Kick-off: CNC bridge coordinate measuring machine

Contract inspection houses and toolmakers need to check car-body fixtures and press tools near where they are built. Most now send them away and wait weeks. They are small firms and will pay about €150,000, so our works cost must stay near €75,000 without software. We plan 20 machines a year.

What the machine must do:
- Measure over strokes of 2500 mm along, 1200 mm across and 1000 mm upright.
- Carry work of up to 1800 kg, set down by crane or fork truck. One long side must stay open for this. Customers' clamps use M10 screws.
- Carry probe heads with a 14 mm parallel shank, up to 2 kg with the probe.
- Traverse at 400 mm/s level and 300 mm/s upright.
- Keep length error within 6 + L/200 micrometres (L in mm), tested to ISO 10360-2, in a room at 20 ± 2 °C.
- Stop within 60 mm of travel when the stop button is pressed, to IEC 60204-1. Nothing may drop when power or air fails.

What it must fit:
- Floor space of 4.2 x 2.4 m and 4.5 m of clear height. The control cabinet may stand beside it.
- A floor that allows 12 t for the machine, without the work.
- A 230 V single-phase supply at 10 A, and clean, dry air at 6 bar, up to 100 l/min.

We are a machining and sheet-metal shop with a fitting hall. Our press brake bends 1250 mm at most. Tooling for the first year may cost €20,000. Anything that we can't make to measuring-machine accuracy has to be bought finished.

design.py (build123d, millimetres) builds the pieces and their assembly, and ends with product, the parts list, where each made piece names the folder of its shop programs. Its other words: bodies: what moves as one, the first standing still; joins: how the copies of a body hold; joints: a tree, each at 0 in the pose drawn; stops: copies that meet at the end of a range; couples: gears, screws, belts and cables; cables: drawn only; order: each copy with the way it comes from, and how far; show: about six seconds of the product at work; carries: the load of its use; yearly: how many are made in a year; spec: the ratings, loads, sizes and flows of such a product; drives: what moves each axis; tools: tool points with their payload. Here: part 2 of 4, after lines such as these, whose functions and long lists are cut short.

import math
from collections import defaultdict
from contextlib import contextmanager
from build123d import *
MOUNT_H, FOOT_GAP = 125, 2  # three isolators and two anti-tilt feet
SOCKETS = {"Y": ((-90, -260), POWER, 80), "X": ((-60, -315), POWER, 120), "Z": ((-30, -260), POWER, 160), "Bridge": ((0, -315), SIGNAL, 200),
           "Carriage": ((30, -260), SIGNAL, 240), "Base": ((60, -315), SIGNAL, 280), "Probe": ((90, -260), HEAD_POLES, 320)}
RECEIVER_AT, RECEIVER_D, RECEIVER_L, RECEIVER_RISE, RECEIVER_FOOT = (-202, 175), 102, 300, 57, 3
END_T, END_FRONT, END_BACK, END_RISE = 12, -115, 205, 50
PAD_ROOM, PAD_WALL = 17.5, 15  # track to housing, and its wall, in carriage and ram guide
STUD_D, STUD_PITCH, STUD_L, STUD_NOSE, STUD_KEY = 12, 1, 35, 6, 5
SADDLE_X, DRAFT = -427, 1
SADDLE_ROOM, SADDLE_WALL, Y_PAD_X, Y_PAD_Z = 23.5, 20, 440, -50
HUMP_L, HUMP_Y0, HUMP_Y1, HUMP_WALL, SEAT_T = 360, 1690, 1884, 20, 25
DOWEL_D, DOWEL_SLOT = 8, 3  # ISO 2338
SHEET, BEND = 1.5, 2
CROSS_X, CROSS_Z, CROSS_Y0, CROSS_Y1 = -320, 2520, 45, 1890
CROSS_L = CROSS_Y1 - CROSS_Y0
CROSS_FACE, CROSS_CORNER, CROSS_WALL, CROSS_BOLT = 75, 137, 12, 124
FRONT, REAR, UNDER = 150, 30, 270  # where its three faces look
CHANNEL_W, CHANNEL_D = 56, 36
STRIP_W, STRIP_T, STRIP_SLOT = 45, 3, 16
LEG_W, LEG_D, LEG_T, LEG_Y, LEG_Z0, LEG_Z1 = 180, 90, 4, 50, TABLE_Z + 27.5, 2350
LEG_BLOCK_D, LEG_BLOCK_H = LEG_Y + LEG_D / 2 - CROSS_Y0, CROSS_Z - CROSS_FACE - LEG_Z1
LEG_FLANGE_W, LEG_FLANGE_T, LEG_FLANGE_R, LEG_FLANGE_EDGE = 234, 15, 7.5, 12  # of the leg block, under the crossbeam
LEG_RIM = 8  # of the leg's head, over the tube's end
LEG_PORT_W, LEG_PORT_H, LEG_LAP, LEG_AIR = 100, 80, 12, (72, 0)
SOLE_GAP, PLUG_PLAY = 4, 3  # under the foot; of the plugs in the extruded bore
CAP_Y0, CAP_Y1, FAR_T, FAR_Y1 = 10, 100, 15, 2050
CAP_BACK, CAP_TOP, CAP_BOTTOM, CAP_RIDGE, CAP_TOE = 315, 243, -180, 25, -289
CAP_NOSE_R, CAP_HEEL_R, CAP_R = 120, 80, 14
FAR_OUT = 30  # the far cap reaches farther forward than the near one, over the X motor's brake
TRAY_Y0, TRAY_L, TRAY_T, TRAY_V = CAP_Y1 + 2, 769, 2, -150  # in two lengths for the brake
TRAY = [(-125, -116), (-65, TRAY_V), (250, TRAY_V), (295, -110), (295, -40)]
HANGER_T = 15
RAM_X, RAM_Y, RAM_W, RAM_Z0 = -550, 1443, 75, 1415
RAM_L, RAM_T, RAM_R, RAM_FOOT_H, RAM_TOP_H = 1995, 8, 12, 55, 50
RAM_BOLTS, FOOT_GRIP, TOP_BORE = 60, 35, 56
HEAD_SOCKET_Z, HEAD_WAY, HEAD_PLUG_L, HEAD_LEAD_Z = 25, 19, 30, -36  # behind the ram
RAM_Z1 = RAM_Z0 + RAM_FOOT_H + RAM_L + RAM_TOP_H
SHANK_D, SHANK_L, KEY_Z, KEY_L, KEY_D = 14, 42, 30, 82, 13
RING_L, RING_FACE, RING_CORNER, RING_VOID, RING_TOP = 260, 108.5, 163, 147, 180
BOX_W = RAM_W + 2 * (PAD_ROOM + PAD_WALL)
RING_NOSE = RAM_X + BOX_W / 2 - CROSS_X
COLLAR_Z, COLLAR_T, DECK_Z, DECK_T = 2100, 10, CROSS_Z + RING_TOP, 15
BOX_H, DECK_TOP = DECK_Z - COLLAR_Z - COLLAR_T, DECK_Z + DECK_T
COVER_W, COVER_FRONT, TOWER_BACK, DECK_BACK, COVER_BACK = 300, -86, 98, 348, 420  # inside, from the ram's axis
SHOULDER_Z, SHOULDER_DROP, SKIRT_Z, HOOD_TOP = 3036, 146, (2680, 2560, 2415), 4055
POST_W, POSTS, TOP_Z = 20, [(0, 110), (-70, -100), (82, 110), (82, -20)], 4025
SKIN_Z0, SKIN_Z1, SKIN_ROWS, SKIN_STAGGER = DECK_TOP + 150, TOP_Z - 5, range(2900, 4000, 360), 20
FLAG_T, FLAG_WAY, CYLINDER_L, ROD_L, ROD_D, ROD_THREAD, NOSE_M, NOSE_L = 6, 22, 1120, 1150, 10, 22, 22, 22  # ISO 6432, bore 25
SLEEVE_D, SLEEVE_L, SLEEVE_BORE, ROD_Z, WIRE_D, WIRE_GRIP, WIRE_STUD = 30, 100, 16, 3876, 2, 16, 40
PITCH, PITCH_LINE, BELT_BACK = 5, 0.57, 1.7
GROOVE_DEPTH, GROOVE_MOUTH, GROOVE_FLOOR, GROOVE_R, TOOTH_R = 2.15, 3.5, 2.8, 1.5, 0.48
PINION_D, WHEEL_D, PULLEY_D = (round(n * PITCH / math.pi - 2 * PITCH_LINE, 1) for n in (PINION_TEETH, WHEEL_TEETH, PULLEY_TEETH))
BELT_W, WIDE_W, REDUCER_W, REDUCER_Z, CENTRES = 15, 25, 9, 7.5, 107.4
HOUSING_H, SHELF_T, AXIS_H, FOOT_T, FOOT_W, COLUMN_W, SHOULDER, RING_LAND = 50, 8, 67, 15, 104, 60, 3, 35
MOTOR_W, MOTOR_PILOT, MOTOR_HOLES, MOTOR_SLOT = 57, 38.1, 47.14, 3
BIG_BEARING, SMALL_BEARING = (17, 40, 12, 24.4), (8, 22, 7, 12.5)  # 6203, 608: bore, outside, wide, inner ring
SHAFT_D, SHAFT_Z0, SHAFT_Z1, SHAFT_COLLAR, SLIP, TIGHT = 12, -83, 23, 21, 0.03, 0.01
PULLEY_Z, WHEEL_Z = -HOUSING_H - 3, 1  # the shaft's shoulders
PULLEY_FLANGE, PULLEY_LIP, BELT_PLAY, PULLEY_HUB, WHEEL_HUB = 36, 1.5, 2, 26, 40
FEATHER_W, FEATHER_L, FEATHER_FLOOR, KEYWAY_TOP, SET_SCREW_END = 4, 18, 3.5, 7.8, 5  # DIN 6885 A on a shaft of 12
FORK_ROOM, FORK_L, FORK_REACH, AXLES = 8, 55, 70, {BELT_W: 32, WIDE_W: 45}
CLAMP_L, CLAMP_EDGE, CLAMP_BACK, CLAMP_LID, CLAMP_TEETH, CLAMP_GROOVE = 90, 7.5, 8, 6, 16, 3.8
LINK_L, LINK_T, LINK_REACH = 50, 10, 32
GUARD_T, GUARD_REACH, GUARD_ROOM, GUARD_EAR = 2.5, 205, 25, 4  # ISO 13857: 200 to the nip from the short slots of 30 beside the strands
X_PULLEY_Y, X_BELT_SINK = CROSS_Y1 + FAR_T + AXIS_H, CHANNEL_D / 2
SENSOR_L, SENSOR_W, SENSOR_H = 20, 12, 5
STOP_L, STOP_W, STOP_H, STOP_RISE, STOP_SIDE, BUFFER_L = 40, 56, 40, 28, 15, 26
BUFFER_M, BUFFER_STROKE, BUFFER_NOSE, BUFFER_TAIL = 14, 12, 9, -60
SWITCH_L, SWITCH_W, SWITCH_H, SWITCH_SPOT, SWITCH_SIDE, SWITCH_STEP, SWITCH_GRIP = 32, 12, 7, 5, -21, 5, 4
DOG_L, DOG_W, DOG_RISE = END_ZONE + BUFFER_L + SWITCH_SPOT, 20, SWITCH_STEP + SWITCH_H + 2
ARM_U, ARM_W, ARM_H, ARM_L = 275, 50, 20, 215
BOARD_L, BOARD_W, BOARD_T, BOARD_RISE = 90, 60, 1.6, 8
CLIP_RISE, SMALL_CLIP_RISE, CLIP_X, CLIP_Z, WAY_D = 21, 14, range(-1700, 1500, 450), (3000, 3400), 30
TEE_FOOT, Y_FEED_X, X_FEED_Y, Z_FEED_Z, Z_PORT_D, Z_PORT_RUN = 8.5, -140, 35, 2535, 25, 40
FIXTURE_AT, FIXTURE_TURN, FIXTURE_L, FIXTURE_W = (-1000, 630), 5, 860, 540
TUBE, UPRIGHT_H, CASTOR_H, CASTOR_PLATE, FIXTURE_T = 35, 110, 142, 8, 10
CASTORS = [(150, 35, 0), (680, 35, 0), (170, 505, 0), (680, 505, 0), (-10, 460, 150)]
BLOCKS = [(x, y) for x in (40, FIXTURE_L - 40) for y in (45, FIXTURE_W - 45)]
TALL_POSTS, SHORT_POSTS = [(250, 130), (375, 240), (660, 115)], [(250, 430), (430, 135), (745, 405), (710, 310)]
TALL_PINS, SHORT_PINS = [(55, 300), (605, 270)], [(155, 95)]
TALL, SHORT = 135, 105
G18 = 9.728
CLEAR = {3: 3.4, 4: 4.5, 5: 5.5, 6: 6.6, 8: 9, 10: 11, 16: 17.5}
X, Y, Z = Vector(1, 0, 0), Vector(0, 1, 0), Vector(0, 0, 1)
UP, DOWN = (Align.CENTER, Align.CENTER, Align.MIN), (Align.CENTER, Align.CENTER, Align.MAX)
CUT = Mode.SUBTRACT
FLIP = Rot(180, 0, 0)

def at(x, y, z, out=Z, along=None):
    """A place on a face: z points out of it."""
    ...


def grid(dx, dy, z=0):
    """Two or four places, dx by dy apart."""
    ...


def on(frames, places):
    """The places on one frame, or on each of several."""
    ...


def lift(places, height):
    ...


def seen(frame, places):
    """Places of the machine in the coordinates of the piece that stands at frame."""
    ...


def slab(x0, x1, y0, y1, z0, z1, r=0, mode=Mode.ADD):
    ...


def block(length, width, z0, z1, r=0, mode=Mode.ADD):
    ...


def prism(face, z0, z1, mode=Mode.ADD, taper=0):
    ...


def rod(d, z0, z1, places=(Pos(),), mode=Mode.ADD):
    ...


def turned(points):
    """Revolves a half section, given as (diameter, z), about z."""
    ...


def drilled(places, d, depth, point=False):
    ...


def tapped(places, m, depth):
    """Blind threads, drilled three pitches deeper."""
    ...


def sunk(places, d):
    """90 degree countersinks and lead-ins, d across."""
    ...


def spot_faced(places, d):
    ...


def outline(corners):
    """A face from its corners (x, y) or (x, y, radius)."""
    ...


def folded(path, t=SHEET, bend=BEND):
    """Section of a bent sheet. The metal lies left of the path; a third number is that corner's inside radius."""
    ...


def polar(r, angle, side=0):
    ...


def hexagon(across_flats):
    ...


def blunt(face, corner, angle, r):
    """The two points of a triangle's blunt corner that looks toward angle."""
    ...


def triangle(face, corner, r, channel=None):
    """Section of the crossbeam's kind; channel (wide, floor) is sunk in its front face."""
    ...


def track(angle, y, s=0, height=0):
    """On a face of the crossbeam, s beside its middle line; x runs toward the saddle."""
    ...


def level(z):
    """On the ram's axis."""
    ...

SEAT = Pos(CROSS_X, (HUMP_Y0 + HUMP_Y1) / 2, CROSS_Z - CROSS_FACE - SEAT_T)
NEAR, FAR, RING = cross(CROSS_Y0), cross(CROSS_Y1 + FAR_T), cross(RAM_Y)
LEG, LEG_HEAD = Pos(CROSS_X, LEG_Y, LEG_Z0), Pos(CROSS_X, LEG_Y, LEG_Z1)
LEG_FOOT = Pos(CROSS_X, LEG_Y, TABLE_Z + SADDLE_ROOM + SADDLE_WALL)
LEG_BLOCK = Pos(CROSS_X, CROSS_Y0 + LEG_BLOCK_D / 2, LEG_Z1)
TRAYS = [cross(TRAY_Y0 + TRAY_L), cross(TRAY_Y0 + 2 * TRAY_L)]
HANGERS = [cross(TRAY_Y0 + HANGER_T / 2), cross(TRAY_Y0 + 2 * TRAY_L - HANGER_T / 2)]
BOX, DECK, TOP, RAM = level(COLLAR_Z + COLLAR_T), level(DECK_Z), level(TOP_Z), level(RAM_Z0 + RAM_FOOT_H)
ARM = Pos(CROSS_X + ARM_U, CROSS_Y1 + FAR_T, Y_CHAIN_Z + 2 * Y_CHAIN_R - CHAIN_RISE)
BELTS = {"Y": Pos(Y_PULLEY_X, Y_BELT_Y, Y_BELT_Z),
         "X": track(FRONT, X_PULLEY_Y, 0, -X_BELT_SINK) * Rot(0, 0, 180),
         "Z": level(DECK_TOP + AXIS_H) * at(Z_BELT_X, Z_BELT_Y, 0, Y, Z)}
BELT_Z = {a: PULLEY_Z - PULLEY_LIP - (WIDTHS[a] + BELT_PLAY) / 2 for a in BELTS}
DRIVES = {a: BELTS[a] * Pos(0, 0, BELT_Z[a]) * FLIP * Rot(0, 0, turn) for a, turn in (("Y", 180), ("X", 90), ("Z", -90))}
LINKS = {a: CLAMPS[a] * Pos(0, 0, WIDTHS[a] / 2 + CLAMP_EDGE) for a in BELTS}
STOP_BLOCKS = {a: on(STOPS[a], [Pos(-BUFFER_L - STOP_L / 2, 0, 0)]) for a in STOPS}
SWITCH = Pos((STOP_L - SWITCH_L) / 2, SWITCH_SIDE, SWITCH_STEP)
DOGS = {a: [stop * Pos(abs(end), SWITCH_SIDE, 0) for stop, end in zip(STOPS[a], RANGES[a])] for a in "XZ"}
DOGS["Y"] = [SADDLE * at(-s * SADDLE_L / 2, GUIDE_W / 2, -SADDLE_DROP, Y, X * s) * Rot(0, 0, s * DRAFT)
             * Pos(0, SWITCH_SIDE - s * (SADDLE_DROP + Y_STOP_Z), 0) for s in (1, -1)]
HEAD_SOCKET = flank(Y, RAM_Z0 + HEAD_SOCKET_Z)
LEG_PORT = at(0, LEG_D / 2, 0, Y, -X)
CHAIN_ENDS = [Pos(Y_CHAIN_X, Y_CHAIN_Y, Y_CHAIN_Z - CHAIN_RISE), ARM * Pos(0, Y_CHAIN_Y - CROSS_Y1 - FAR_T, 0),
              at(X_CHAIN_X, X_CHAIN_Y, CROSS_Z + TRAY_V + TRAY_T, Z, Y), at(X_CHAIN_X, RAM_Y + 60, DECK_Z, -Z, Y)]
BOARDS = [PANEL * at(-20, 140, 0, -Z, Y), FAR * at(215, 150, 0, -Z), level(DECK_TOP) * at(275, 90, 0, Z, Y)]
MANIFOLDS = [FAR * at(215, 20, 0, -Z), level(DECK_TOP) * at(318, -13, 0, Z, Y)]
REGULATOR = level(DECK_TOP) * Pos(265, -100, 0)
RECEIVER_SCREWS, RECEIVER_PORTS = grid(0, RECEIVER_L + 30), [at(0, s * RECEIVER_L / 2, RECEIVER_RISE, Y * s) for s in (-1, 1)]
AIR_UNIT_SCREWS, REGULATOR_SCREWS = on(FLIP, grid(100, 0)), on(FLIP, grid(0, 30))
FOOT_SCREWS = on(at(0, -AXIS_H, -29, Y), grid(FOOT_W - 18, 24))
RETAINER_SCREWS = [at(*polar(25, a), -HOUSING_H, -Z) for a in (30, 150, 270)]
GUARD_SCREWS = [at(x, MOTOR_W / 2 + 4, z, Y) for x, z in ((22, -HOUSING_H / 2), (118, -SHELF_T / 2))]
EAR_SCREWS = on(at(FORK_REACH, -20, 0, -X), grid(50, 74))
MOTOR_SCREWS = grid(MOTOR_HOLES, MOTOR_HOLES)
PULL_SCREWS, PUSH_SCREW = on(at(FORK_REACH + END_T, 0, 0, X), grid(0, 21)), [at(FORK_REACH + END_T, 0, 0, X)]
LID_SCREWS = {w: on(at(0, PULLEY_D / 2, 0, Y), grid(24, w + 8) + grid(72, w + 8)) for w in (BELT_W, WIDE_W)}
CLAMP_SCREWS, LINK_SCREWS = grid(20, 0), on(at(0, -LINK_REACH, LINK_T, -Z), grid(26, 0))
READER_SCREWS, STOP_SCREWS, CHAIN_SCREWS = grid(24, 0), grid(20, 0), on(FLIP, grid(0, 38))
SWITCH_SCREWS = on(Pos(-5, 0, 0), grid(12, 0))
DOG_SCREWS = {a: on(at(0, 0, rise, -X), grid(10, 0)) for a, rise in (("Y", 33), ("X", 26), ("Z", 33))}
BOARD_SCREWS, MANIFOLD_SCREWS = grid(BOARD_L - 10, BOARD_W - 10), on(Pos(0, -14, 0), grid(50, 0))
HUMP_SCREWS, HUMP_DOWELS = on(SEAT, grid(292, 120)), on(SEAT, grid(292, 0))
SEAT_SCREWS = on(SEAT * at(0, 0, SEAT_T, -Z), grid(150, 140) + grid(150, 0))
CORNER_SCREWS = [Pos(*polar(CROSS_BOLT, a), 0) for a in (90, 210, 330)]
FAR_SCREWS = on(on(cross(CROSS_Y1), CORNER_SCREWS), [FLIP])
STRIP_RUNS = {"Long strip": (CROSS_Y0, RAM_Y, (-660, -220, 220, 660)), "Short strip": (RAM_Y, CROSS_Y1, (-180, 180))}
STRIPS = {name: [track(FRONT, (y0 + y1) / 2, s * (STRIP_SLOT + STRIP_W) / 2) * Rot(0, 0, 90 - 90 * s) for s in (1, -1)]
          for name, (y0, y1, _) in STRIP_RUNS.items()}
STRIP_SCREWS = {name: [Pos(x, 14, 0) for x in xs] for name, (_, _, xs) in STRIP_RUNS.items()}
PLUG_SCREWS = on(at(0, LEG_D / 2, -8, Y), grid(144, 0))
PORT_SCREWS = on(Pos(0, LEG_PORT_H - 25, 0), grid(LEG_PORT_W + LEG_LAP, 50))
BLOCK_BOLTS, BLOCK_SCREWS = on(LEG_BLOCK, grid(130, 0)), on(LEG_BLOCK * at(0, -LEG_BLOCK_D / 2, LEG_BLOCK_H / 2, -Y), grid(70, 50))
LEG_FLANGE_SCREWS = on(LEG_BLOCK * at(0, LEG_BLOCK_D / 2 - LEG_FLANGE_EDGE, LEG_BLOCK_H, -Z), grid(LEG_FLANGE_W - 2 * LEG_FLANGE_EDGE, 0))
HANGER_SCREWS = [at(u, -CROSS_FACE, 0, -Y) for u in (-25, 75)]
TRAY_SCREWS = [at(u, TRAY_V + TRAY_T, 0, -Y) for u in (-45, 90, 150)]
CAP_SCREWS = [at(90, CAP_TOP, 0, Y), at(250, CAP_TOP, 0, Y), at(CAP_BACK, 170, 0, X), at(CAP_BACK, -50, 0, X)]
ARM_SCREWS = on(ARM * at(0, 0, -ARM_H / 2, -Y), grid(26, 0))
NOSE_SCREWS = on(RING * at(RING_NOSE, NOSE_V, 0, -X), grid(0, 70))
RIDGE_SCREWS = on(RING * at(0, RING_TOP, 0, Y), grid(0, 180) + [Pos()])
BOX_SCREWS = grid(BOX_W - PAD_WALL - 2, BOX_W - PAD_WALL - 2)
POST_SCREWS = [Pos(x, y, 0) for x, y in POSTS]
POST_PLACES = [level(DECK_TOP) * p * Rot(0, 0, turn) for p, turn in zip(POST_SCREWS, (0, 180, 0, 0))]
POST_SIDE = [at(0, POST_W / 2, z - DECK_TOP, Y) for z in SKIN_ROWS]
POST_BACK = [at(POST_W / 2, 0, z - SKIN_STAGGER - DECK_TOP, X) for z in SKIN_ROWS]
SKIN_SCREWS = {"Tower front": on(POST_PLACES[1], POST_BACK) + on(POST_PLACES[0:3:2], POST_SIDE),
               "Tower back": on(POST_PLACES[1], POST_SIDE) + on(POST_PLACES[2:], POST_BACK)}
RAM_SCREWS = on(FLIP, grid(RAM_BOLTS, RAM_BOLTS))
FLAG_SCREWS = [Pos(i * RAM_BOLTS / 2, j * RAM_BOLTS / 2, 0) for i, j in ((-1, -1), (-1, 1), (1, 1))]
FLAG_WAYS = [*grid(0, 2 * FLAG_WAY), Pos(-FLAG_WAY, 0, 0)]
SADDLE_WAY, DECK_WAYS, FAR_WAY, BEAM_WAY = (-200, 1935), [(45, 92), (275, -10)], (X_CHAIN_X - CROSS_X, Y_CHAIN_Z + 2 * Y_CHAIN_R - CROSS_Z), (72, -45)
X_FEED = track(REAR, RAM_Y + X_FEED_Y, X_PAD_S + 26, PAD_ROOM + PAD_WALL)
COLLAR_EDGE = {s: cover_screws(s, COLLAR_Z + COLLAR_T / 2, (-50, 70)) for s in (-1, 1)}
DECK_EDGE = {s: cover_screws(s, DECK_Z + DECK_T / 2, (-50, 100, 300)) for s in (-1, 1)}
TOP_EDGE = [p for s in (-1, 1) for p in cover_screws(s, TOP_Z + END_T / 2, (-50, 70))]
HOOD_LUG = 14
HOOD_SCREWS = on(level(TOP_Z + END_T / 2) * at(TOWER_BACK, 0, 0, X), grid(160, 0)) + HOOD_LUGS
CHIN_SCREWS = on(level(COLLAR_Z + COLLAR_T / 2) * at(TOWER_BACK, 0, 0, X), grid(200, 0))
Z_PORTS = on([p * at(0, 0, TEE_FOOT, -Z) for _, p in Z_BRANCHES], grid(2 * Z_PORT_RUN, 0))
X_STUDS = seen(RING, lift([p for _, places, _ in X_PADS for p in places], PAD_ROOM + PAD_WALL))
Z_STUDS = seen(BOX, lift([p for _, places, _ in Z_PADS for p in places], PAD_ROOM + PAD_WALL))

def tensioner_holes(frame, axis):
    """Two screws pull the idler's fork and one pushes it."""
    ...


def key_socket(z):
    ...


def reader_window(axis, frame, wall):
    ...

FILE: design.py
def make_seat_plate():
    """A reamed hole on one dowel places it; a slot on the other, in line with the two, squares it"""
    hole, slot = lift(seen(SEAT, HUMP_DOWELS), SEAT_T)
    with BuildPart() as p:
        block(HUMP_L, HUMP_Y1 - HUMP_Y0, 0, SEAT_T, 12)
        drilled(lift(seen(SEAT, HUMP_SCREWS), SEAT_T), CLEAR[10], SEAT_T)
        drilled([hole], DOWEL_D, SEAT_T)
        with BuildSketch(slot):
            SlotCenterToCenter(DOWEL_SLOT, DOWEL_D + SLIP)
        extrude(amount=-SEAT_T, mode=CUT)
        drilled(lift(seen(SEAT, SEAT_SCREWS), SEAT_T), CLEAR[8], SEAT_T)
        drilled(lift(seen(SEAT, SEAT_SCREWS), SEAT_T), 15, 11)
    return p.part


# ================================================================ crossbeam and leg
def crossbeam_section(stock=0):
    """A hollow triangle; the X belt runs in the channel between the two front tracks."""
    floor = CROSS_FACE - CHANNEL_D
    outer = triangle(CROSS_FACE + stock, CROSS_CORNER, 2, (CHANNEL_W, floor))
    inner = triangle(CROSS_FACE - CROSS_WALL, CROSS_BOLT - 11, 4, (CHANNEL_W + 20, floor - 10))
    return Face(outer.outer_wire(), [inner.outer_wire()])


def make_crossbeam():
    with BuildPart() as p:
        prism(crossbeam_section(), -CROSS_L, 0)
        tapped(CORNER_SCREWS + seen(NEAR, FAR_SCREWS), 8, 22)
        tapped(seen(NEAR, LEG_FLANGE_SCREWS), 8, 17)
        drilled(seen(NEAR, SEAT_SCREWS), 8, CROSS_WALL)
        drilled(seen(NEAR, on(HANGERS, HANGER_SCREWS) + on(STOP_BLOCKS["X"], STOP_SCREWS)), 6, CROSS_WALL)
        drilled(seen(NEAR, [s for name in STRIPS for s in on(STRIPS[name], STRIP_SCREWS[name])]), 4, CROSS_WALL)
        drilled(seen(NEAR, [LEG_BLOCK * at(0, 0, LEG_BLOCK_H, -Z)]), 13, CROSS_WALL)  # the leg's air tube
    return p.part


def belt_strip(name):
    y0, y1, _ = STRIP_RUNS[name]
    with BuildPart() as p:
        block(y1 - y0 - 1, STRIP_W, 0, STRIP_T)
        drilled(lift(STRIP_SCREWS[name], STRIP_T), CLEAR[4], STRIP_T)
    return p.part


def make_long_strip():
    return belt_strip("Long strip")


def make_short_strip():
    return belt_strip("Short strip")


def cap_corners(inset, nose, heel, r, out=0):
    """Heel, back, ridge and nose of a cap's outline, inset from its skin."""
    slope = math.atan2(CAP_TOP - CAP_BOTTOM, CAP_RIDGE - CAP_TOE)
    return [(CAP_BACK - inset, CAP_BOTTOM + inset, heel), (CAP_BACK - inset, CAP_TOP - inset, r),
            (CAP_RIDGE - out + inset * math.tan(slope / 2), CAP_TOP - inset, r), (CAP_TOE - out + inset / math.tan(slope / 2), CAP_BOTTOM + inset, nose)]


def leg_notch(z0, z1):
    slab(-LEG_W / 2 - 1, LEG_W / 2 + 1, CAP_BOTTOM - 5, LEG_Z1 - CROSS_Z + 0.5, z0, z1, mode=CUT)


def make_near_end_plate():
    with BuildPart() as p:
        prism(outline(cap_corners(SHEET, CAP_NOSE_R, CAP_HEEL_R, CAP_R + 2)), 0, END_T)
        leg_notch(0, END_T)
        drilled(lift(CORNER_SCREWS + seen(NEAR, BLOCK_SCREWS), END_T), CLEAR[8], END_T)
        tensioner_holes(NEAR, "X")
        tapped(lift(on(Pos(0, 0, END_T / 2), CAP_SCREWS), -SHEET), 4, 10)
    return p.part


def make_near_cap_face():
    with BuildPart() as p:
        prism(outline(cap_corners(0, CAP_NOSE_R, CAP_HEEL_R, CAP_R + SHEET)), 0, SHEET)
        leg_notch(0, SHEET)
    return p.part


def make_near_cap_rim():
    """One rolled strip, from the leg's right side over the top to its left."""
    heel, back, ridge, nose = cap_corners(0, CAP_NOSE_R - SHEET, CAP_HEEL_R - SHEET, CAP_R)
    slope = math.degrees(math.atan2(CAP_TOP - CAP_BOTTOM, CAP_RIDGE - CAP_TOE))
    centre = Vector(CAP_TOE + CAP_NOSE_R / math.tan(math.radians(slope / 2)), CAP_BOTTOM + CAP_NOSE_R)
    last = 245  # where the roll ends, just short of the leg
    knee = centre + Vector(polar(CAP_NOSE_R, last, -CAP_NOSE_R * math.tan(math.radians(last - 90 - slope) / 2)))
    end = centre + Vector(polar(CAP_NOSE_R, last, 6))
    with BuildPart() as p:
        prism(folded([(LEG_W / 2 + 1, CAP_BOTTOM), heel, back, ridge, (knee.X, knee.Y, nose[2]), (end.X, end.Y)]), CROSS_Y0 - CAP_Y1, CROSS_Y0 - CAP_Y0 - SHEET)
        drilled(on(Pos(0, 0, END_T / 2), CAP_SCREWS), CLEAR[4], SHEET)
    return p.part


def make_far_end_plate():
    with BuildPart() as p:
        prism(outline(cap_corners(SHEET, 6, 6, CAP_R + 2, FAR_OUT)), 0, FAR_T)
        drilled(lift(CORNER_SCREWS, FAR_T), CLEAR[8], FAR_T)
        with Locations(Pos(*polar(CROSS_FACE - X_BELT_SINK, FRONT), 0) * Rot(0, 0, FRONT)):
            Box(BELT_W + 8, CHANNEL_W - 8, FAR_T, align=UP, mode=CUT)
        drilled(seen(FAR, on(DRIVES["X"], FOOT_SCREWS)), 6, FAR_T)
        drilled(lift(seen(FAR, ARM_SCREWS), FAR_T), CLEAR[6], FAR_T)
        drilled([Pos(*FAR_WAY, FAR_T)], WAY_D, FAR_T)
        drilled([Pos(*BEAM_WAY, FAR_T)], 13, FAR_T)
        tapped(seen(FAR, on(BOARDS[1], BOARD_SCREWS)), 3, 8)
        drilled(seen(FAR, on(MANIFOLDS[0], MANIFOLD_SCREWS)), 5, FAR_T)
        tapped(lift(on(Pos(0, 0, FAR_T / 2), CAP_SCREWS), -SHEET), 4, 10)
    return p.part


def make_far_cap_face():
    """Notched for the chain arm and its leads"""
    with BuildPart() as p:
        prism(outline(cap_corners(0, 0, 0, CAP_R + SHEET, FAR_OUT)), 0, SHEET)
        slab(ARM_U - 150, ARM_U + ARM_W / 2 + 3, CAP_BOTTOM - 20, ARM.position.Z - CROSS_Z + 45, 0, SHEET, 10, CUT)
    return p.part


def make_far_cap_rim():
    heel, back, ridge, toe = cap_corners(0, 0, 0, CAP_R, FAR_OUT)
    end = Vector(toe[:2]) + (Vector(ridge[:2]) - Vector(toe[:2])).normalized() * 2
    with BuildPart() as p:
        prism(folded([heel[:2], back, ridge, (end.X, end.Y)]), CROSS_Y1 + FAR_T - FAR_Y1 + SHEET, FAR_T)
        drilled(on(Pos(0, 0, FAR_T / 2), CAP_SCREWS), CLEAR[4], SHEET)
    return p.part


def make_chain_arm():
    with BuildPart() as p:
        slab(-ARM_W / 2, ARM_W / 2, 0, ARM_L, -ARM_H, 0)
        tapped(seen(ARM, ARM_SCREWS), 6, 18)
        drilled(lift(seen(ARM, on(CHAIN_ENDS[1], CHAIN_SCREWS)), ARM_H), CLEAR[4], ARM_H)
    return p.part


def tray(k):
    with BuildPart() as p:
        prism(folded(TRAY, TRAY_T, 3), 0, TRAY_L)
        drilled(lift(seen(TRAYS[k], on(HANGERS[k], TRAY_SCREWS)), TRAY_T), CLEAR[5], TRAY_T)
        if k:
            drilled(lift(seen(TRAYS[k], on(CHAIN_ENDS[2], CHAIN_SCREWS)), TRAY_T), CLEAR[4], TRAY_T)
    return p.part


def make_near_tray():
    return tray(0)


def make_far_tray():
    return tray(1)


def make_tray_hanger():
    low = TRAY_V + TRAY_T
    with BuildPart() as p:
        prism(outline([(-58, low), (165, low), (165, low + 20), (100, low + 20, 10), (100, -CROSS_FACE), (-58, -CROSS_FACE)]), -HANGER_T / 2, HANGER_T / 2)
        drilled(lift(HANGER_SCREWS, -CROSS_FACE - low), CLEAR[6], -CROSS_FACE - low)
        drilled(lift(HANGER_SCREWS, -CROSS_FACE - low), 11, -CROSS_FACE - low - 20)
        tapped(TRAY_SCREWS, 5, 10)
    return p.part


def leg_port():
    return outline([(x * LEG_PORT_W / 2, y, 10) for x, y in ((-1, -15), (1, -15), (1, LEG_PORT_H), (-1, LEG_PORT_H))])


def make_leg():
    """By the port in its inner side, a spanner lies flat on the levelling stud's nut while a key holds the stud"""
    height = LEG_Z1 - LEG_RIM - LEG_Z0
    with BuildPart() as p:
        block(LEG_W, LEG_D, 0, height, LEG_T + 1)
        block(LEG_W - 2 * LEG_T, LEG_D - 2 * LEG_T, 0, height, 1, CUT)
        drilled(seen(LEG, on(LEG_FOOT, PLUG_SCREWS)), CLEAR[6], LEG_T)
        extrude(LEG_PORT * leg_port(), -LEG_T, mode=CUT)
        drilled(on(LEG_PORT, PORT_SCREWS), 4, LEG_T)
    return p.part


def make_leg_lid():
    half = LEG_PORT_W / 2 + LEG_LAP
    with BuildPart() as p:
        slab(-half, half, 0, LEG_PORT_H + LEG_LAP, 0, SHEET, 5)
        drilled(lift(PORT_SCREWS, SHEET), CLEAR[4], SHEET)
    return p.part


def leg_plug():
    """Its screws draw it against the tube's inner side; it stands clear of the other three walls."""
    half, back = (LEG_W - PLUG_PLAY) / 2 - LEG_T, LEG_D / 2 - LEG_T
    slab(-half, half, PLUG_PLAY - back, back, -SADDLE_WALL, 0, 3)


def make_leg_foot():
    """The tube stands on its shoulder, and its skirt hides the pad."""
    sole = SOLE_GAP - SADDLE_ROOM - SADDLE_WALL
    with BuildPart() as p:
        block(LEG_W, LEG_D, sole, LEG_Z0 - LEG_FOOT.position.Z, LEG_T + 1)
        leg_plug()
        prism(foot_pocket(), sole, -SADDLE_WALL, CUT)
        tapped(lift(PLUG_SCREWS, -LEG_T), 6, 14)
        drilled([Pos()], STUD_D, SADDLE_WALL)
        drilled([Pos(*LEG_AIR, 0)], 13, SADDLE_WALL)
    return p.part


def foot_pocket():
    return outline([(i * (LEG_W / 2 - 7), j * (LEG_D / 2 - 3.5), 10) for i, j in ((-1, -1), (1, -1), (1, 1), (-1, 1))])


def make_leg_head():
    """Welded on the tube's end, then milled square to the tube as the leg block's seat"""
    with BuildPart() as p:
        block(LEG_W, LEG_D, -LEG_RIM, 0, LEG_T + 1)
        block(LEG_W - 2 * LEG_T - PLUG_PLAY, LEG_D - 2 * LEG_T - PLUG_PLAY, -SADDLE_WALL, -LEG_RIM, 3)
        drilled(seen(LEG_HEAD, BLOCK_BOLTS), 10, SADDLE_WALL)
        drilled(seen(LEG_HEAD, [LEG_BLOCK]), 13, SADDLE_WALL)
    return p.part


def make_leg_block():
    """Screwed to the end plate, and by its flange into the crossbeam's two lower corners"""
    neck = LEG_BLOCK_H - LEG_FLANGE_T
    side = [(LEG_W / 2, 0), (LEG_W / 2, neck, LEG_FLANGE_R), (LEG_FLANGE_W / 2, neck), (LEG_FLANGE_W / 2, LEG_BLOCK_H)]
    with BuildPart() as p:
        extrude(Plane.XZ * outline(side + [(-u, *rest) for u, *rest in side[::-1]]), LEG_BLOCK_D / 2, both=True)
        drilled(lift(seen(LEG_BLOCK, LEG_FLANGE_SCREWS), LEG_FLANGE_T), CLEAR[8], LEG_FLANGE_T)
        bolts = lift(seen(LEG_BLOCK, BLOCK_BOLTS), LEG_BLOCK_H)
        drilled(bolts, CLEAR[10], LEG_BLOCK_H)
        drilled(bolts, 18, LEG_BLOCK_H - SEAT_T)
        drilled([Pos(0, 0, LEG_BLOCK_H)], 13, LEG_BLOCK_H)
        tapped(seen(LEG_BLOCK, BLOCK_SCREWS), 8, 22)
    return p.part


# ================================================================ carriage and tower
def carriage_body(stock=0):
    """The casting's outside, drafted both ways from its middle; stock lies on ridge and nose."""
    nose = RING_NOSE - stock
    corners = [*blunt(RING_FACE, RING_TOP + stock, 90, 0), (nose, 2 * RING_FACE + math.sqrt(3) * nose), (nose, -RING_FACE),
               *blunt(RING_FACE, RING_CORNER, 330, 8)]
    waist = Face(outline(corners).outer_wire().offset_2d(RING_L / 2 * math.tan(math.radians(DRAFT)), kind=Kind.INTERSECTION))
    with BuildPart() as p:
        prism(waist, 0, RING_L / 2, taper=DRAFT)
        mirror(about=Plane.XY)
    return p.part


def carriage_void():
    return triangle(CROSS_FACE + PAD_ROOM, RING_VOID, 8)


def make_carriage():
    """A sand-cast sleeve round the crossbeam; the ram guide stands on its nose, the deck on its ridge"""
    with BuildPart() as p:
        add(carriage_body(3))
        slab(RING_NOSE, RING_L, -RING_L, RING_TOP, -RING_L, RING_L, mode=Mode.INTERSECT)
        prism(carriage_void(), -RING_L, RING_L, CUT)
        spot_faced(X_STUDS, 28)
        drilled(X_STUDS, STUD_D, PAD_WALL)
        ways = seen(RING, [X_FEED, *on(track(FRONT, RAM_Y, 0, PAD_ROOM + PAD_WALL), CLAMP_SCREWS)])
        spot_faced(ways, 13)
        drilled(ways, CLEAR[5], PAD_WALL)
        reader_window("X", RING, PAD_WALL)
        tapped(seen(RING, on(DOGS["X"], DOG_SCREWS["X"])), 3, 8)
        tapped(seen(RING, NOSE_SCREWS + RIDGE_SCREWS), 8, 18)
    return p.part


def make_ram_guide():
    """A square tube that holds the upper and lower pads of the ram; each pad's tube comes out by a port"""
    with BuildPart() as p:
        block(BOX_W, BOX_W, 0, BOX_H)
        block(BOX_W - 2 * PAD_WALL, BOX_W - 2 * PAD_WALL, 0, BOX_H, mode=CUT)
        drilled(Z_STUDS, STUD_D, PAD_WALL)
        drilled(lift(seen(BOX, NOSE_SCREWS), PAD_WALL), CLEAR[8], PAD_WALL)
        drilled(lift(seen(BOX, NOSE_SCREWS), BOX_W), 18, PAD_WALL)  # for the driver
        drilled(seen(BOX, Z_PORTS), Z_PORT_D, PAD_WALL)
        reader_window("Z", BOX, PAD_WALL)
        tapped(lift(BOX_SCREWS, BOX_H) + on(FLIP, BOX_SCREWS), 6, 18)
    return p.part


def tower_plate(t):
    slab(COVER_FRONT, TOWER_BACK, -COVER_W / 2, COVER_W / 2, 0, t, 6)


def make_ram_collar():
    with BuildPart() as p:
        tower_plate(COLLAR_T)
        block(RAM_W + 6, RAM_W + 6, 0, COLLAR_T, 5, CUT)
        drilled(on(FLIP, BOX_SCREWS), CLEAR[6], COLLAR_T)
        tapped(seen(level(COLLAR_Z), COLLAR_EDGE[-1] + COLLAR_EDGE[1] + CHIN_SCREWS), 4, 10)
    return p.part


def make_deck():
    """Ties ram guide to carriage and bears tower and Z drive; the X chain hangs on its tongue"""
    half, tongue = COVER_W / 2, CHAIN_ENDS[3].position - DECK.position
    with BuildPart() as p:
        prism(outline([(COVER_FRONT, -half, 6), (DECK_BACK, -half, 6), (DECK_BACK, tongue.Y - 20), (tongue.X + 30, tongue.Y - 20, 6),
                       (tongue.X + 30, tongue.Y + 20, 6), (DECK_BACK, tongue.Y + 20), (DECK_BACK, half, 6), (COVER_FRONT, half, 6)]), 0, DECK_T)
        block(BOX_W - 2 * PAD_WALL, BOX_W - 2 * PAD_WALL, 0, DECK_T, 8, CUT)
        drilled([Pos(x, y, DECK_T) for x, y in DECK_WAYS], WAY_D, DECK_T)
        drilled(lift(BOX_SCREWS, DECK_T), CLEAR[6], DECK_T)
        drilled(lift(POST_SCREWS + seen(DECK, RIDGE_SCREWS), DECK_T), CLEAR[8], DECK_T)
        drilled(seen(DECK, on(DRIVES["Z"], FOOT_SCREWS)), 6, DECK_T)
        tapped(seen(DECK, on(BOARDS[2], BOARD_SCREWS)), 3, 8)
        drilled(seen(DECK, on(MANIFOLDS[1], MANIFOLD_SCREWS)), 5, DECK_T)
        drilled(lift(seen(DECK, on(REGULATOR, REGULATOR_SCREWS) + on(CHAIN_ENDS[3], CHAIN_SCREWS)), DECK_T), CLEAR[4], DECK_T)
        tapped(seen(DECK, DECK_EDGE[-1] + DECK_EDGE[1]), 4, 10)
    return p.part


def post():
    block(POST_W, POST_W, 0, TOP_Z - DECK_TOP)
    tapped([FLIP, Pos(0, 0, TOP_Z - DECK_TOP)], 8, 22)
    tapped(POST_SIDE, 4, 10)


def make_tower_post():
    with BuildPart() as p:
        post()
        tapped(POST_BACK, 4, 10)
    return p.part


def make_stop_post():
    with BuildPart() as p:
        post()
        tapped(seen(POST_PLACES[0], on(STOP_BLOCKS["Z"], STOP_SCREWS)), 6, 12)
    return p.part


def tower_skin(name):
    """Two angles, screwed to the posts, close the tower into a box"""
    (x0, y0), (x1, y1) = ([c + s * POST_W / 2 for c in POSTS[k]] for k, s in ((1, -1), (2, 1)))
    path = [(x0, y0), (x0, y1), (x1, y1)] if name == "Tower front" else [(x1, y1), (x1, y0), (x0, y0)]
    with BuildPart() as p:
        prism(folded(path), 0, SKIN_Z1 - SKIN_Z0)
        drilled(lift(seen(level(SKIN_Z0), SKIN_SCREWS[name]), SHEET), CLEAR[4], SHEET)
    return p.part


def make_tower_front():
    return tower_skin("Tower front")


def make_tower_back():
    return tower_skin("Tower back")


def make_tower_top():
    with BuildPart() as p:
        tower_plate(END_T)
        drilled(lift(POST_SCREWS + [Pos()], END_T), CLEAR[8], END_T)
        tensioner_holes(TOP, "Z")
        tapped(seen(TOP, TOP_EDGE + HOOD_SCREWS[:2]), 4, 10)
    return p.part


# The back of the carriage cover, inside, from its foot up to the tower.
SHOULDER_LINE = [(COVER_BACK, SKIRT_Z[2]), (COVER_BACK, SKIRT_Z[1]), (DECK_BACK, SKIRT_Z[0]),
                 (DECK_BACK, SHOULDER_Z - SHOULDER_DROP), (TOWER_BACK + 3, SHOULDER_Z - 2)]


def cover_side(front):
    """A side of the carriage cover, cut out round the crossbeam and its stop blocks."""
    def beam(u, v, r=0):
        return u + CROSS_X - RAM_X, v + CROSS_Z, r

    gap, edge = CROSS_FACE + 8, TOWER_BACK + SHEET
    stop = [beam(*polar(h, REAR, s * (STOP_W / 2 + 5)), 3) for h, s in ((gap, 1), (gap + STOP_H, 1), (gap + STOP_H, -1), (gap, -1))]
    nose = edge + RAM_X - CROSS_X
    heel = beam(*polar(gap, REAR, -125))
    corners = [(front, COLLAR_Z), (edge, COLLAR_Z), beam(nose, 2 * gap + math.sqrt(3) * nose, 10),
               *(beam(*c) for c in blunt(gap, CROSS_CORNER + 8, 90, 5)[::-1]), *stop, heel, (heel[0], SKIRT_Z[2]),
               *((x + SHEET, z + SHEET * (0 < i)) for i, (x, z) in enumerate(SHOULDER_LINE[:4])), (edge, SHOULDER_Z), (front, SHOULDER_Z)]
    return Plane.XZ * outline([(x, z - COLLAR_Z, *r) for x, z, *r in corners])


def make_carriage_cover():
    """Front and near side. It ends at the shoulder, since the brake is 1250 long"""
    half, front = COVER_W / 2 + SHEET, COVER_FRONT - SHEET
    with BuildPart() as p:
        prism(folded([(front, half), (front, -half), (front + 10, -half)]), 0, SHOULDER_Z - COLLAR_Z)
        extrude(Pos(0, -half, 0) * cover_side(front + 10), SHEET, dir=Y)
        drilled(lift(seen(level(COLLAR_Z), COLLAR_EDGE[-1] + DECK_EDGE[-1]), SHEET), CLEAR[4], SHEET)
    return p.part


def make_carriage_side():
    with BuildPart() as p:
        extrude(Pos(0, COVER_W / 2, 0) * cover_side(COVER_FRONT + 0.5), SHEET, dir=Y)
        drilled(lift(seen(level(COLLAR_Z), COLLAR_EDGE[1] + DECK_EDGE[1]), SHEET), CLEAR[4], SHEET)
    return p.part


def make_carriage_shoulder():
    """Welded to the cover's side; the deck's tongue and the leads pass its notch."""
    with BuildPart() as p:
        extrude(Plane.XZ * folded([(x, z - DECK_Z) for x, z in SHOULDER_LINE[::-1]]), COVER_W / 2, both=True)
        slab(DECK_BACK - 5, DECK_BACK + 5, 30, COVER_W, -3, 70, mode=CUT)
    return p.part


def make_carriage_chin():
    """Welded to the cover's side; closes it behind the ram, under the tray."""
    with BuildPart() as p:
        slab(TOWER_BACK, TOWER_BACK + SHEET, -COVER_W / 2, COVER_W / 2 - 0.5, 0, 300)
        drilled(lift(seen(level(COLLAR_Z), CHIN_SCREWS), SHEET), CLEAR[4], SHEET)
    return p.part


def make_hood():
    half, front, back = COVER_W / 2 + SHEET, COVER_FRONT - SHEET, TOWER_BACK + SHEET
    with BuildPart() as p:
        prism(folded([(back, half), (front, half), (front, -half), (back, -half)]), SHOULDER_Z + 0.5 - TOP_Z, HOOD_TOP - TOP_Z)
        drilled(lift(seen(TOP, TOP_EDGE), SHEET), CLEAR[4], SHEET)
    return p.part


def make_hood_lug():
    """Welded inside the hood's side, low down; holds the hood's back."""
    with BuildPart() as p:
        block(HOOD_LUG, 20, -16, 0)
        tapped([Pos()], 4, 10)
    return p.part


def make_hood_back():
    """Back and top of the hood, screwed to the tower's top and to the lugs, so that the hood closes round the tower"""
    back, top = TOWER_BACK + SHEET, HOOD_TOP - TOP_Z
    with BuildPart() as p:
        extrude(Plane.XZ * folded([(back, SHOULDER_Z + 0.5 - TOP_Z), (back, top), (COVER_FRONT, top)]), COVER_W / 2 - 0.5, both=True)
        fillet(p.edges().filter_by(Axis.Z).group_by(Axis.X)[0], BEND + 1)
        drilled(lift(seen(TOP, HOOD_SCREWS), SHEET), CLEAR[4], SHEET)
    return p.part


# ================================================================ ram
def make_ram():
    """Its walls sink under 0.002 below a pad. Foot and top seat on its ground ends, on screws in the thick corners."""
    with BuildPart() as p:
        block(RAM_W, RAM_W, 0, RAM_L, 1)
        block(RAM_W - 2 * RAM_T, RAM_W - 2 * RAM_T, 0, RAM_L, RAM_R, CUT)
        tapped(RAM_SCREWS + lift(FLAG_SCREWS, RAM_L), 5, 17)
    return p.part


def make_ram_foot():
    with BuildPart() as p:
        block(RAM_W, RAM_W, -RAM_FOOT_H, 0, 1)
        drilled([Pos()], SHANK_D, RAM_FOOT_H)  # the head's 14 mm parallel shank
        key = at(RAM_W / 2, 0, KEY_Z - RAM_FOOT_H, X)
        drilled([key], 6, RAM_W / 2)
        drilled([key], KEY_D, 16)
        drilled(lift(RAM_SCREWS, RAM_FOOT_H), CLEAR[5], RAM_FOOT_H)
        drilled(lift(RAM_SCREWS, RAM_FOOT_H), 9.5, RAM_FOOT_H - FOOT_GRIP)
        drilled([Pos(0, HEAD_WAY, 0)], 15, RAM_FOOT_H - HEAD_SOCKET_Z + 10, point=True)  # the socket's lead rises here
        drilled(seen(RAM, [HEAD_SOCKET]), STUD_D, RAM_W / 2 - HEAD_WAY)
    return p.part


def make_head_clamp_screw():
    """M6; its tip holds the head's shank, and its barrel bears in the counterbore against a knock."""
    with BuildPart() as p:
        turned([(0, 0), (4.4, 0), (6, 0.8), (6, 14), (4.6, 14), (4.6, 17), (KEY_D - 0.1, 17), (KEY_D - 0.1, KEY_L - 1), (KEY_D - 2.1, KEY_L), (0, KEY_L)])
        key_socket(KEY_L)
    return p.part


def make_ram_top():
    with BuildPart() as p:
        block(RAM_W, RAM_W, 0, RAM_TOP_H, 1)
        drilled([Pos(0, 0, RAM_TOP_H)], TOP_BORE, RAM_TOP_H)
        drilled(lift(FLAG_SCREWS, RAM_TOP_H), CLEAR[5], RAM_TOP_H)
        tapped(seen(level(RAM_Z1 - RAM_TOP_H), on(LINKS["Z"], LINK_SCREWS)), 6, 12)
    return p.part

def make_ram_flag():
    """Holds the balance cylinder; its arm meets the Z buffers and carries the dogs"""
    with BuildPart() as p:
        slab(-RAM_W / 2, RAM_W / 2, -RAM_W / 2, 88, 0, FLAG_T, 4)
        drilled([Pos(0, 0, FLAG_T)], NOSE_M + 0.5, FLAG_T)
        drilled(lift(FLAG_WAYS, FLAG_T), 9, FLAG_T)
        drilled(lift(FLAG_SCREWS, FLAG_T), CLEAR[5], FLAG_T)
        drilled(seen(level(RAM_Z1), on(DOGS["Z"], DOG_SCREWS["Z"])), 3, FLAG_T)
    return p.part


def make_cylinder_sleeve():
    """Takes the cylinder's ISO 6432 nose, M22 x 1.5, and sinks it in the ram by the length of the wire that it hangs on"""
    relief = NOSE_M - 2.3
    with BuildPart() as p:
        turned([(SLEEVE_BORE, -SLEEVE_L), (SLEEVE_D, -SLEEVE_L), (SLEEVE_D, 0), (relief, 0), (relief, 4), (NOSE_M, 4),
                (NOSE_M, NOSE_L - 1), (NOSE_M - 2, NOSE_L), (SLEEVE_BORE, NOSE_L)])
        tapped([at(0, 0, -SLEEVE_L, -Z)], NOSE_M, NOSE_L + 3)
    return p.part


# ================================================================ drives, alike on all three axes but for Y's wider belt
def make_drive_housing():
    """Foot, bearing column and a slotted shelf for a NEMA 23 motor."""
    half, foot, shelf = COLUMN_W / 2, FOOT_T - AXIS_H, MOTOR_W / 2 + 4
    with BuildPart() as p:
        toe, r = FOOT_W / 2, 7.5
        left = [(-half, shelf, 10), (-half, foot, r), (-toe, foot), (-toe, -AXIS_H), (toe, -AXIS_H), (toe, foot), (half, foot, r)]
        prism(outline([*left, (half, shelf)]), -HOUSING_H, 0)
        prism(outline([*left, (half, -shelf, r), (CENTRES + shelf, -shelf, 5), (CENTRES + shelf, shelf, 5)]), -SHELF_T, 0)
        drilled([Pos()], RING_LAND, HOUSING_H)
        drilled([at(0, 0, -HOUSING_H, -Z)], BIG_BEARING[1], HOUSING_H - SHOULDER)
        sunk([at(0, 0, -HOUSING_H, -Z)], BIG_BEARING[1] + 0.8)
        tapped(RETAINER_SCREWS, 3, 8)
        tapped(GUARD_SCREWS, 4, 9)
        drilled(lift(FOOT_SCREWS, FOOT_T), CLEAR[6], FOOT_T)
        with BuildSketch():
            with Locations((CENTRES, 0)):
                SlotCenterToCenter(MOTOR_SLOT, MOTOR_PILOT + 0.2)
                with Locations(*MOTOR_SCREWS):
                    SlotCenterToCenter(MOTOR_SLOT, CLEAR[4])
        extrude(amount=-SHELF_T, mode=CUT)
    return p.part


def bush(bore, outside, length):
    with BuildPart() as p:
        turned([(bore, 0), (outside, 0), (outside, length), (bore, length)])
    return p.part


def make_bearing_spacer():
    return bush(RING_LAND, BIG_BEARING[1] - 0.1, HOUSING_H - SHOULDER - 2 * BIG_BEARING[2])


def idler_spacer(w):
    return bush(8.1, 11, (w + FORK_ROOM) / 2 - SMALL_BEARING[2])


def make_idler_spacer():
    return idler_spacer(BELT_W)


def make_wide_idler_spacer():
    return idler_spacer(WIDE_W)


def make_bearing_retainer():
    with BuildPart() as p:
        turned([(RING_LAND, 0), (COLUMN_W, 0), (COLUMN_W, 2), (RING_LAND, 2)])
        drilled(lift(on(Pos(0, 0, HOUSING_H + 2), RETAINER_SCREWS), 2), CLEAR[3], 2)
    return p.part


# Diameter, from, to: a slip fit in each pulley, tight in each bearing, and a collar between them.
COLLAR_Z0, COLLAR_Z1 = BIG_BEARING[2] - HOUSING_H, -SHOULDER - BIG_BEARING[2]
SHAFT_STEPS = [(SHAFT_D - SLIP, SHAFT_Z0, PULLEY_Z), (BIG_BEARING[0] + TIGHT, PULLEY_Z, COLLAR_Z0), (SHAFT_COLLAR, COLLAR_Z0, COLLAR_Z1),
               (BIG_BEARING[0] + TIGHT, COLLAR_Z1, WHEEL_Z), (SHAFT_D - SLIP, WHEEL_Z, SHAFT_Z1)]
FEATHERS = [at(0, FEATHER_FLOOR, z + s * (FEATHER_L / 2 + 2), Y, Z) for z, s in ((SHAFT_Z0, 1), (SHAFT_Z1, -1))]


def make_drive_shaft():
    """The Y belt's 950 N put 1700 N on the nearer 6203, which lasts 28000 h at a mean of half the top speed."""
    with BuildPart() as p:
        turned([(0, SHAFT_Z0), *((d, z) for d, *ends in SHAFT_STEPS for z in ends), (0, SHAFT_Z1)])
        rims = p.edges().filter_by(GeomType.CIRCLE).group_by(Axis.Z)
        chamfer([rims[k].sort_by(SortBy.RADIUS)[-1] for k in (0, 1, -2, -1)], 0.5)
        with BuildSketch(*(Plane(f) for f in FEATHERS)):
            SlotOverall(FEATHER_L, FEATHER_W)
        extrude(amount=FEATHER_W, mode=CUT)
    return p.part


def tensioner_fork(w):
    half, gap = (AXLES[w] + 1) / 2, (w + FORK_ROOM) / 2
    with BuildPart() as p:
        slab(-12, FORK_L, -10, 10, -half, half)
        extrude(Plane.XZ * outline([(-20, -gap), (25, -gap, 5.5), (25, gap, 5.5), (-20, gap)]), 10, both=True, mode=CUT)
        drilled([Pos(0, 0, half)], SMALL_BEARING[0], 2 * half)
        tapped(lift(PULL_SCREWS, FORK_L - FORK_REACH - END_T), 5, 25)
    return p.part


def make_tensioner_fork():
    return tensioner_fork(BELT_W)


def make_wide_tensioner_fork():
    return tensioner_fork(WIDE_W)


def guard(rooms):
    """Walls round rooms (x0, x1, depth, z0, z1) that are open toward the guide beam."""
    edge, t = 2 - AXIS_H, GUARD_T
    for x0, x1, y, z0, z1 in rooms:
        prism(outline([(x0 - t, edge), (x1 + t, edge), (x1 + t, y + t, 4), (x0 - t, y + t, 4)]), z0 - t, z1 + t)
    for x0, x1, y, z0, z1 in rooms:
        slab(x0, x1, edge, y, z0, z1, mode=CUT)


def belt_slot(x):
    slab(x - 5, x + 5, -AXIS_H, PULLEY_D / 2 + BELT_BACK + 2, -WIDE_W / 2 - 2, WIDE_W / 2 + 2, mode=CUT)


def make_drive_guard():
    """Over the Y reducer and pulley, behind the guide beam"""
    wheel, low = WHEEL_D / 2 + 5, BELT_Z["Y"] - SHAFT_Z1 - 4
    with BuildPart() as p:
        guard([(-CENTRES - 35, GUARD_REACH, MOTOR_W / 2 + 4, low, GUARD_ROOM), (-80, wheel, wheel, low, BELT_Z["Y"])])
        belt_slot(GUARD_REACH)
        half = MOTOR_W / 2 + 2
        slab(-CENTRES - half, -CENTRES + half, -2 * AXIS_H, half, GUARD_ROOM, GUARD_ROOM + GUARD_T, 25, CUT)
        drilled(lift(seen(BELTS["Y"], on(DRIVES["Y"], GUARD_SCREWS)), GUARD_T), CLEAR[4], GUARD_T)
    return p.part


def make_idler_guard():
    """Over the Y idler, on the right end plate"""
    depth = PULLEY_FLANGE / 2 + 4
    with BuildPart() as p:
        slab(FORK_REACH - GUARD_EAR, FORK_REACH, 2 - AXIS_H, depth + GUARD_T, -45, 45)
        guard([(-GUARD_REACH, FORK_REACH + 5, depth, -GUARD_ROOM, GUARD_ROOM)])
        split(bisect_by=Plane.YZ.offset(FORK_REACH), keep=Keep.BOTTOM)
        belt_slot(-GUARD_REACH)
        drilled(lift(EAR_SCREWS, GUARD_EAR), CLEAR[4], GUARD_EAR)
    return p.part


def belt_clamp(w):
    """Its grooves take eight teeth of each belt end."""
    half = w / 2 + CLAMP_EDGE
    with BuildPart() as p:
        slab(-CLAMP_L / 2, CLAMP_L / 2, -CLAMP_BACK, PULLEY_D / 2, -half, half)
        with BuildSketch(Plane.XZ.offset(-PULLEY_D / 2)):
            with GridLocations(PITCH, 0, CLAMP_TEETH, 1):
                SlotCenterToCenter(w, CLAMP_GROOVE, rotation=90)
        extrude(amount=GROOVE_DEPTH, mode=CUT)
        tapped(LID_SCREWS[w], 3, 8)
        tapped(lift(CLAMP_SCREWS, half), 5, 16)
    return p.part


def make_belt_clamp():
    return belt_clamp(BELT_W)


def make_wide_belt_clamp():
    return belt_clamp(WIDE_W)


def clamp_lid(w):
    """Seats on the clamp beside the belt, and keeps its teeth in the grooves."""
    with BuildPart() as p:
        block(CLAMP_L, w + 2 * CLAMP_EDGE, 0, CLAMP_LID)
        block(CLAMP_L, w + 1, 0, BELT_BACK, mode=CUT)
        drilled(lift(seen(at(0, PULLEY_D / 2, 0, Y), LID_SCREWS[w]), CLAMP_LID), CLEAR[3], CLAMP_LID)
    return p.part


def make_clamp_lid():
    return clamp_lid(BELT_W)


def make_wide_clamp_lid():
    return clamp_lid(WIDE_W)


def make_belt_link():
    """From the clamp to the saddle, and to the ram."""
    with BuildPart() as p:
        slab(-LINK_L / 2, LINK_L / 2, -LINK_REACH - 10, 10, 0, LINK_T, 5)
        drilled(lift(CLAMP_SCREWS, LINK_T), CLEAR[5], LINK_T)
        drilled(lift(LINK_SCREWS, LINK_T), CLEAR[6], LINK_T)
    return p.part


def make_belt_blade():
    """From the clamp through the slot between the strips to the carriage."""
    height = X_BELT_SINK - BELT_W / 2 - CLAMP_EDGE + PAD_ROOM
    with BuildPart() as p:
        block(LINK_L, 12, 0, height)
        drilled(lift(CLAMP_SCREWS, height), CLEAR[5], height)
    return p.part


BUFFER_PORT = at(STOP_L / 2, STOP_SIDE, STOP_RISE, X)


def make_stop_block():
    """Holds the buffer; the limit switch lies on its step."""
    with BuildPart() as p:
        block(STOP_L, STOP_W, 0, STOP_H)
        slab(-STOP_L, STOP_L, -STOP_W, SWITCH_SIDE + DOG_W / 2 + 3, SWITCH_STEP, STOP_H, mode=CUT)
        drilled(lift(STOP_SCREWS, STOP_H), CLEAR[6], STOP_H)
        drilled(lift(STOP_SCREWS, STOP_H), 11, STOP_H - 20)
        drilled([BUFFER_PORT], BUFFER_M, STOP_L)
        drilled(on(SWITCH, SWITCH_SCREWS), 3, SWITCH_STEP)
    return p.part


def make_switch_dog():
    """Runs ahead of its slide, and covers the limit switch through the whole end zone; the slots set its gap."""
    with BuildPart() as p:
        extrude(Plane.XZ * folded([(-DOG_L, DOG_RISE), (0, DOG_RISE), (0, STOP_H)]), DOG_W / 2, both=True)
        with BuildSketch(Plane.YZ):
            with Locations(*on(Pos(0, 29.5), grid(10, 0))):
                SlotCenterToCenter(10, CLEAR[3], rotation=90)
        extrude(amount=-SHEET, mode=CUT)
    return p.part


def make_junction_board():
    """Gathers two readers, two limit switches and two temperature sensors into one trunk lead"""
    with BuildPart() as p:
        block(BOARD_L, BOARD_W, 0, BOARD_T)
        drilled(lift(BOARD_SCREWS, BOARD_T), 3.2, BOARD_T)
    return p.part


# ================================================================ the work: a customer's checking fixture on castors
def castor():
    trail, hub = 32, 50 - CASTOR_H - CASTOR_PLATE
    with BuildPart() as p:
        block(100, 90, -CASTOR_PLATE, 0, 6)
        turned([(0, -30), (62, -30), (62, -14), (40, -CASTOR_PLATE), (0, -CASTOR_PLATE)])
        cheek = outline([(-22, -28), (trail - 12, hub - 14, 8), (trail + 16, hub - 14, 8), (22, -28)])
        for y in (-21, 18):
            extrude(Pos(0, y, 0) * (Plane.XZ * cheek), 3, dir=Y)
        rod(100, -16, 16, [at(trail, 0, hub, Y, -Z)])
        rod(14, -25, 25, [at(trail, 0, hub, Y)])
        slab(10, 85, -19, 19, -38, -34, 5)  # brake pedal
    return p.part


def make_fixture_frame():
    wheel, xs = castor(), [k * (FIXTURE_L - TUBE) / 3 for k in range(4)]
    with BuildPart() as p:
        for z in (0, TUBE + UPRIGHT_H):
            slab(0, FIXTURE_L, 0, FIXTURE_W, z, z + TUBE)
            for left, right in zip(xs, xs[1:]):
                slab(left + TUBE, right, TUBE, FIXTURE_W - TUBE, z, z + TUBE, mode=CUT)
        for x, y in [(x, y) for x in xs for y in (0, FIXTURE_W - TUBE)] + [(x, (FIXTURE_W - TUBE) / 2) for x in xs[::3]]:
            slab(x, x + TUBE, y, y + TUBE, TUBE, TUBE + UPRIGHT_H)
        with Locations(*(Pos(x, y, 0) * Rot(0, 0, turn) for x, y, turn in CASTORS)):
            add(wheel)
    return p.part


def make_fixture_top():
    with BuildPart() as p:
        slab(-5, FIXTURE_L + 5, -5, FIXTURE_W + 5, -FIXTURE_T, 0, 6)
        for spots, width, height in ((BLOCKS, 50, 45), (TALL_POSTS, 35, TALL), (SHORT_POSTS, 35, SHORT), (TALL_POSTS + SHORT_POSTS, 60, 15)):
            with Locations(*spots):
                Box(width, width, height, align=UP)
        for spots, d, height in ((TALL_PINS, 30, TALL), (SHORT_PINS, 30, SHORT), (TALL_PINS + SHORT_PINS, 45, 15)):
            rod(d, 0, height, [Pos(x, y, 0) for x, y in spots])
    return p.part


# ================================================================ bought parts
CAP_HEADS, BUTTON_HEADS = {3: 5.5, 4: 7, 5: 8.5, 6: 10, 8: 13, 10: 16, 16: 24}, {3: 5.7, 4: 7.6, 5: 9.5, 6: 10.5, 8: 14}
CAP_KEYS, BUTTON_KEYS = {3: 2.5, 4: 3, 5: 4, 6: 5, 8: 6, 10: 8, 16: 14}, {3: 2, 4: 2.5, 5: 3, 6: 4, 8: 5}


def cap_screw(m, length):
    with BuildPart() as p:
        turned([(0, -length), (m, -length), (m, 0), (CAP_HEADS[m], 0), (CAP_HEADS[m], m), (0, m)])
        prism(hexagon(CAP_KEYS[m]), 0.45 * m, m, CUT)
    return p.part


def button_screw(m, length):
    d, h = BUTTON_HEADS[m], 0.55 * m
    with BuildPart() as p:
        turned([(0, -length), (m, -length), (m, 0), (d, 0), (d, 0.15 * h), (0.9 * d, 0.4 * h), (0.45 * d, h), (0, h)])
        prism(hexagon(BUTTON_KEYS[m]), 0.4 * h, h, CUT)
    return p.part


def set_screw(m, length):
    with BuildPart() as p:
        turned([(0, -length), (0.76 * m, -length), (m, 0.12 * m - length), (m, 0), (0, 0)])
        prism(hexagon(m / 2), -0.39 * length, 0, CUT)
    return p.part


def nut(m, across_flats, height):
    with BuildPart() as p:
        prism(hexagon(across_flats), 0, height)
        rod(m, 0, height, mode=CUT)
    return p.part


def spacer(m, length):
    """Hexagon spacer, male and female."""
    with BuildPart() as p:
        prism(hexagon({3: 5.5, 5: 8}[m]), 0, length)
        rod(m, -m - 3, 0)
        drilled([Pos(0, 0, length)], m, 2 * m)
    return p.part


def solid_of(points):
    with BuildPart() as p:
        turned(points)
    return p.part


def dowel(length):
    return solid_of([(0, 0), (6.4, 0), (8, 0.8), (8, length - 0.8), (6.4, length), (0, length)])


def make_isolator():
    """The front one bears most: 52 kN with the rated work in the middle, 60 with it on the first row of inserts."""
    return solid_of([(0, -MOUNT_H), (250, -MOUNT_H), (250, -95), (215, -65), (60, -60), (60, -20), (120, -20), (120, 0), (24, 0), (24, 50), (0, 50)])


def make_anti_tilt_foot():
    low = FOOT_GAP - MOUNT_H
    return solid_of([(0, low), (120, low), (120, low + 10), (24, low + 30), (24, -20), (40, -20), (40, 0), (24, 0), (24, 50), (0, 50)])


def panel_socket(name):
    with BuildPart() as p:
        turned([(0, -14), (25, -14), (25, 0), (34, 0), (34, 4), (26, 4), (26, 26), (20, 26), (20, 10), (0, 10)])
        for d, angle in ((3, 0), (2, SOCKETS[name][2])):
            rod(d, 10, 25, [Pos(*polar(10, angle), 0)])
    return p.part


def make_head_socket():
    with BuildPart() as p:
        rod(STUD_D, -7, 14)
        prism(hexagon(15), 0, 4)
    return p.part


def make_head_plug():
    """Angled downward."""
    with BuildPart() as p:
        turned([(STUD_D, 6), (15, 6), (15, HEAD_PLUG_L + 7), (0, HEAD_PLUG_L + 7), (0, 14), (STUD_D, 14)])
        rod(11, 0, HEAD_PLUG_L, [at(0, 0, HEAD_PLUG_L, -X)])
    return p.part


def make_receiver():
    half, d = RECEIVER_L / 2, RECEIVER_D
    with BuildPart() as p:
        rod(d, 8 - half, half - 8, [at(0, 0, RECEIVER_RISE, Y)])
        fillet(p.edges().filter_by(GeomType.CIRCLE), 25)
        rod(22, -half, half, [at(0, 0, RECEIVER_RISE, Y)])
        block(40, RECEIVER_L + 50, 0, RECEIVER_FOOT, 5)
        with Locations(*grid(0, half)):
            Box(30, 20, RECEIVER_RISE - d / 2 + 3, align=UP)
        rod(d - 4, 30 - half, half - 30, [at(0, 0, RECEIVER_RISE, Y)], CUT)
        drilled(RECEIVER_PORTS, G18, 30)
        drilled(lift(RECEIVER_SCREWS, RECEIVER_FOOT), CLEAR[5], RECEIVER_FOOT)
    return p.part


def make_check_valve():
    return solid_of([(6, -7), (G18, -7), (G18, 0), (14, 0), (14, 36), (8.1, 36), (8.1, 20), (6, 20)])


def make_scale_sensor():
    with BuildPart() as p:
        block(SENSOR_L, SENSOR_W, 0, SENSOR_H, 2)
    return p.part


def make_work_sensor():
    """Parked on the service panel."""
    return solid_of([(0, 0), (25, 0), (25, 12), (10, 20), (0, 20)])
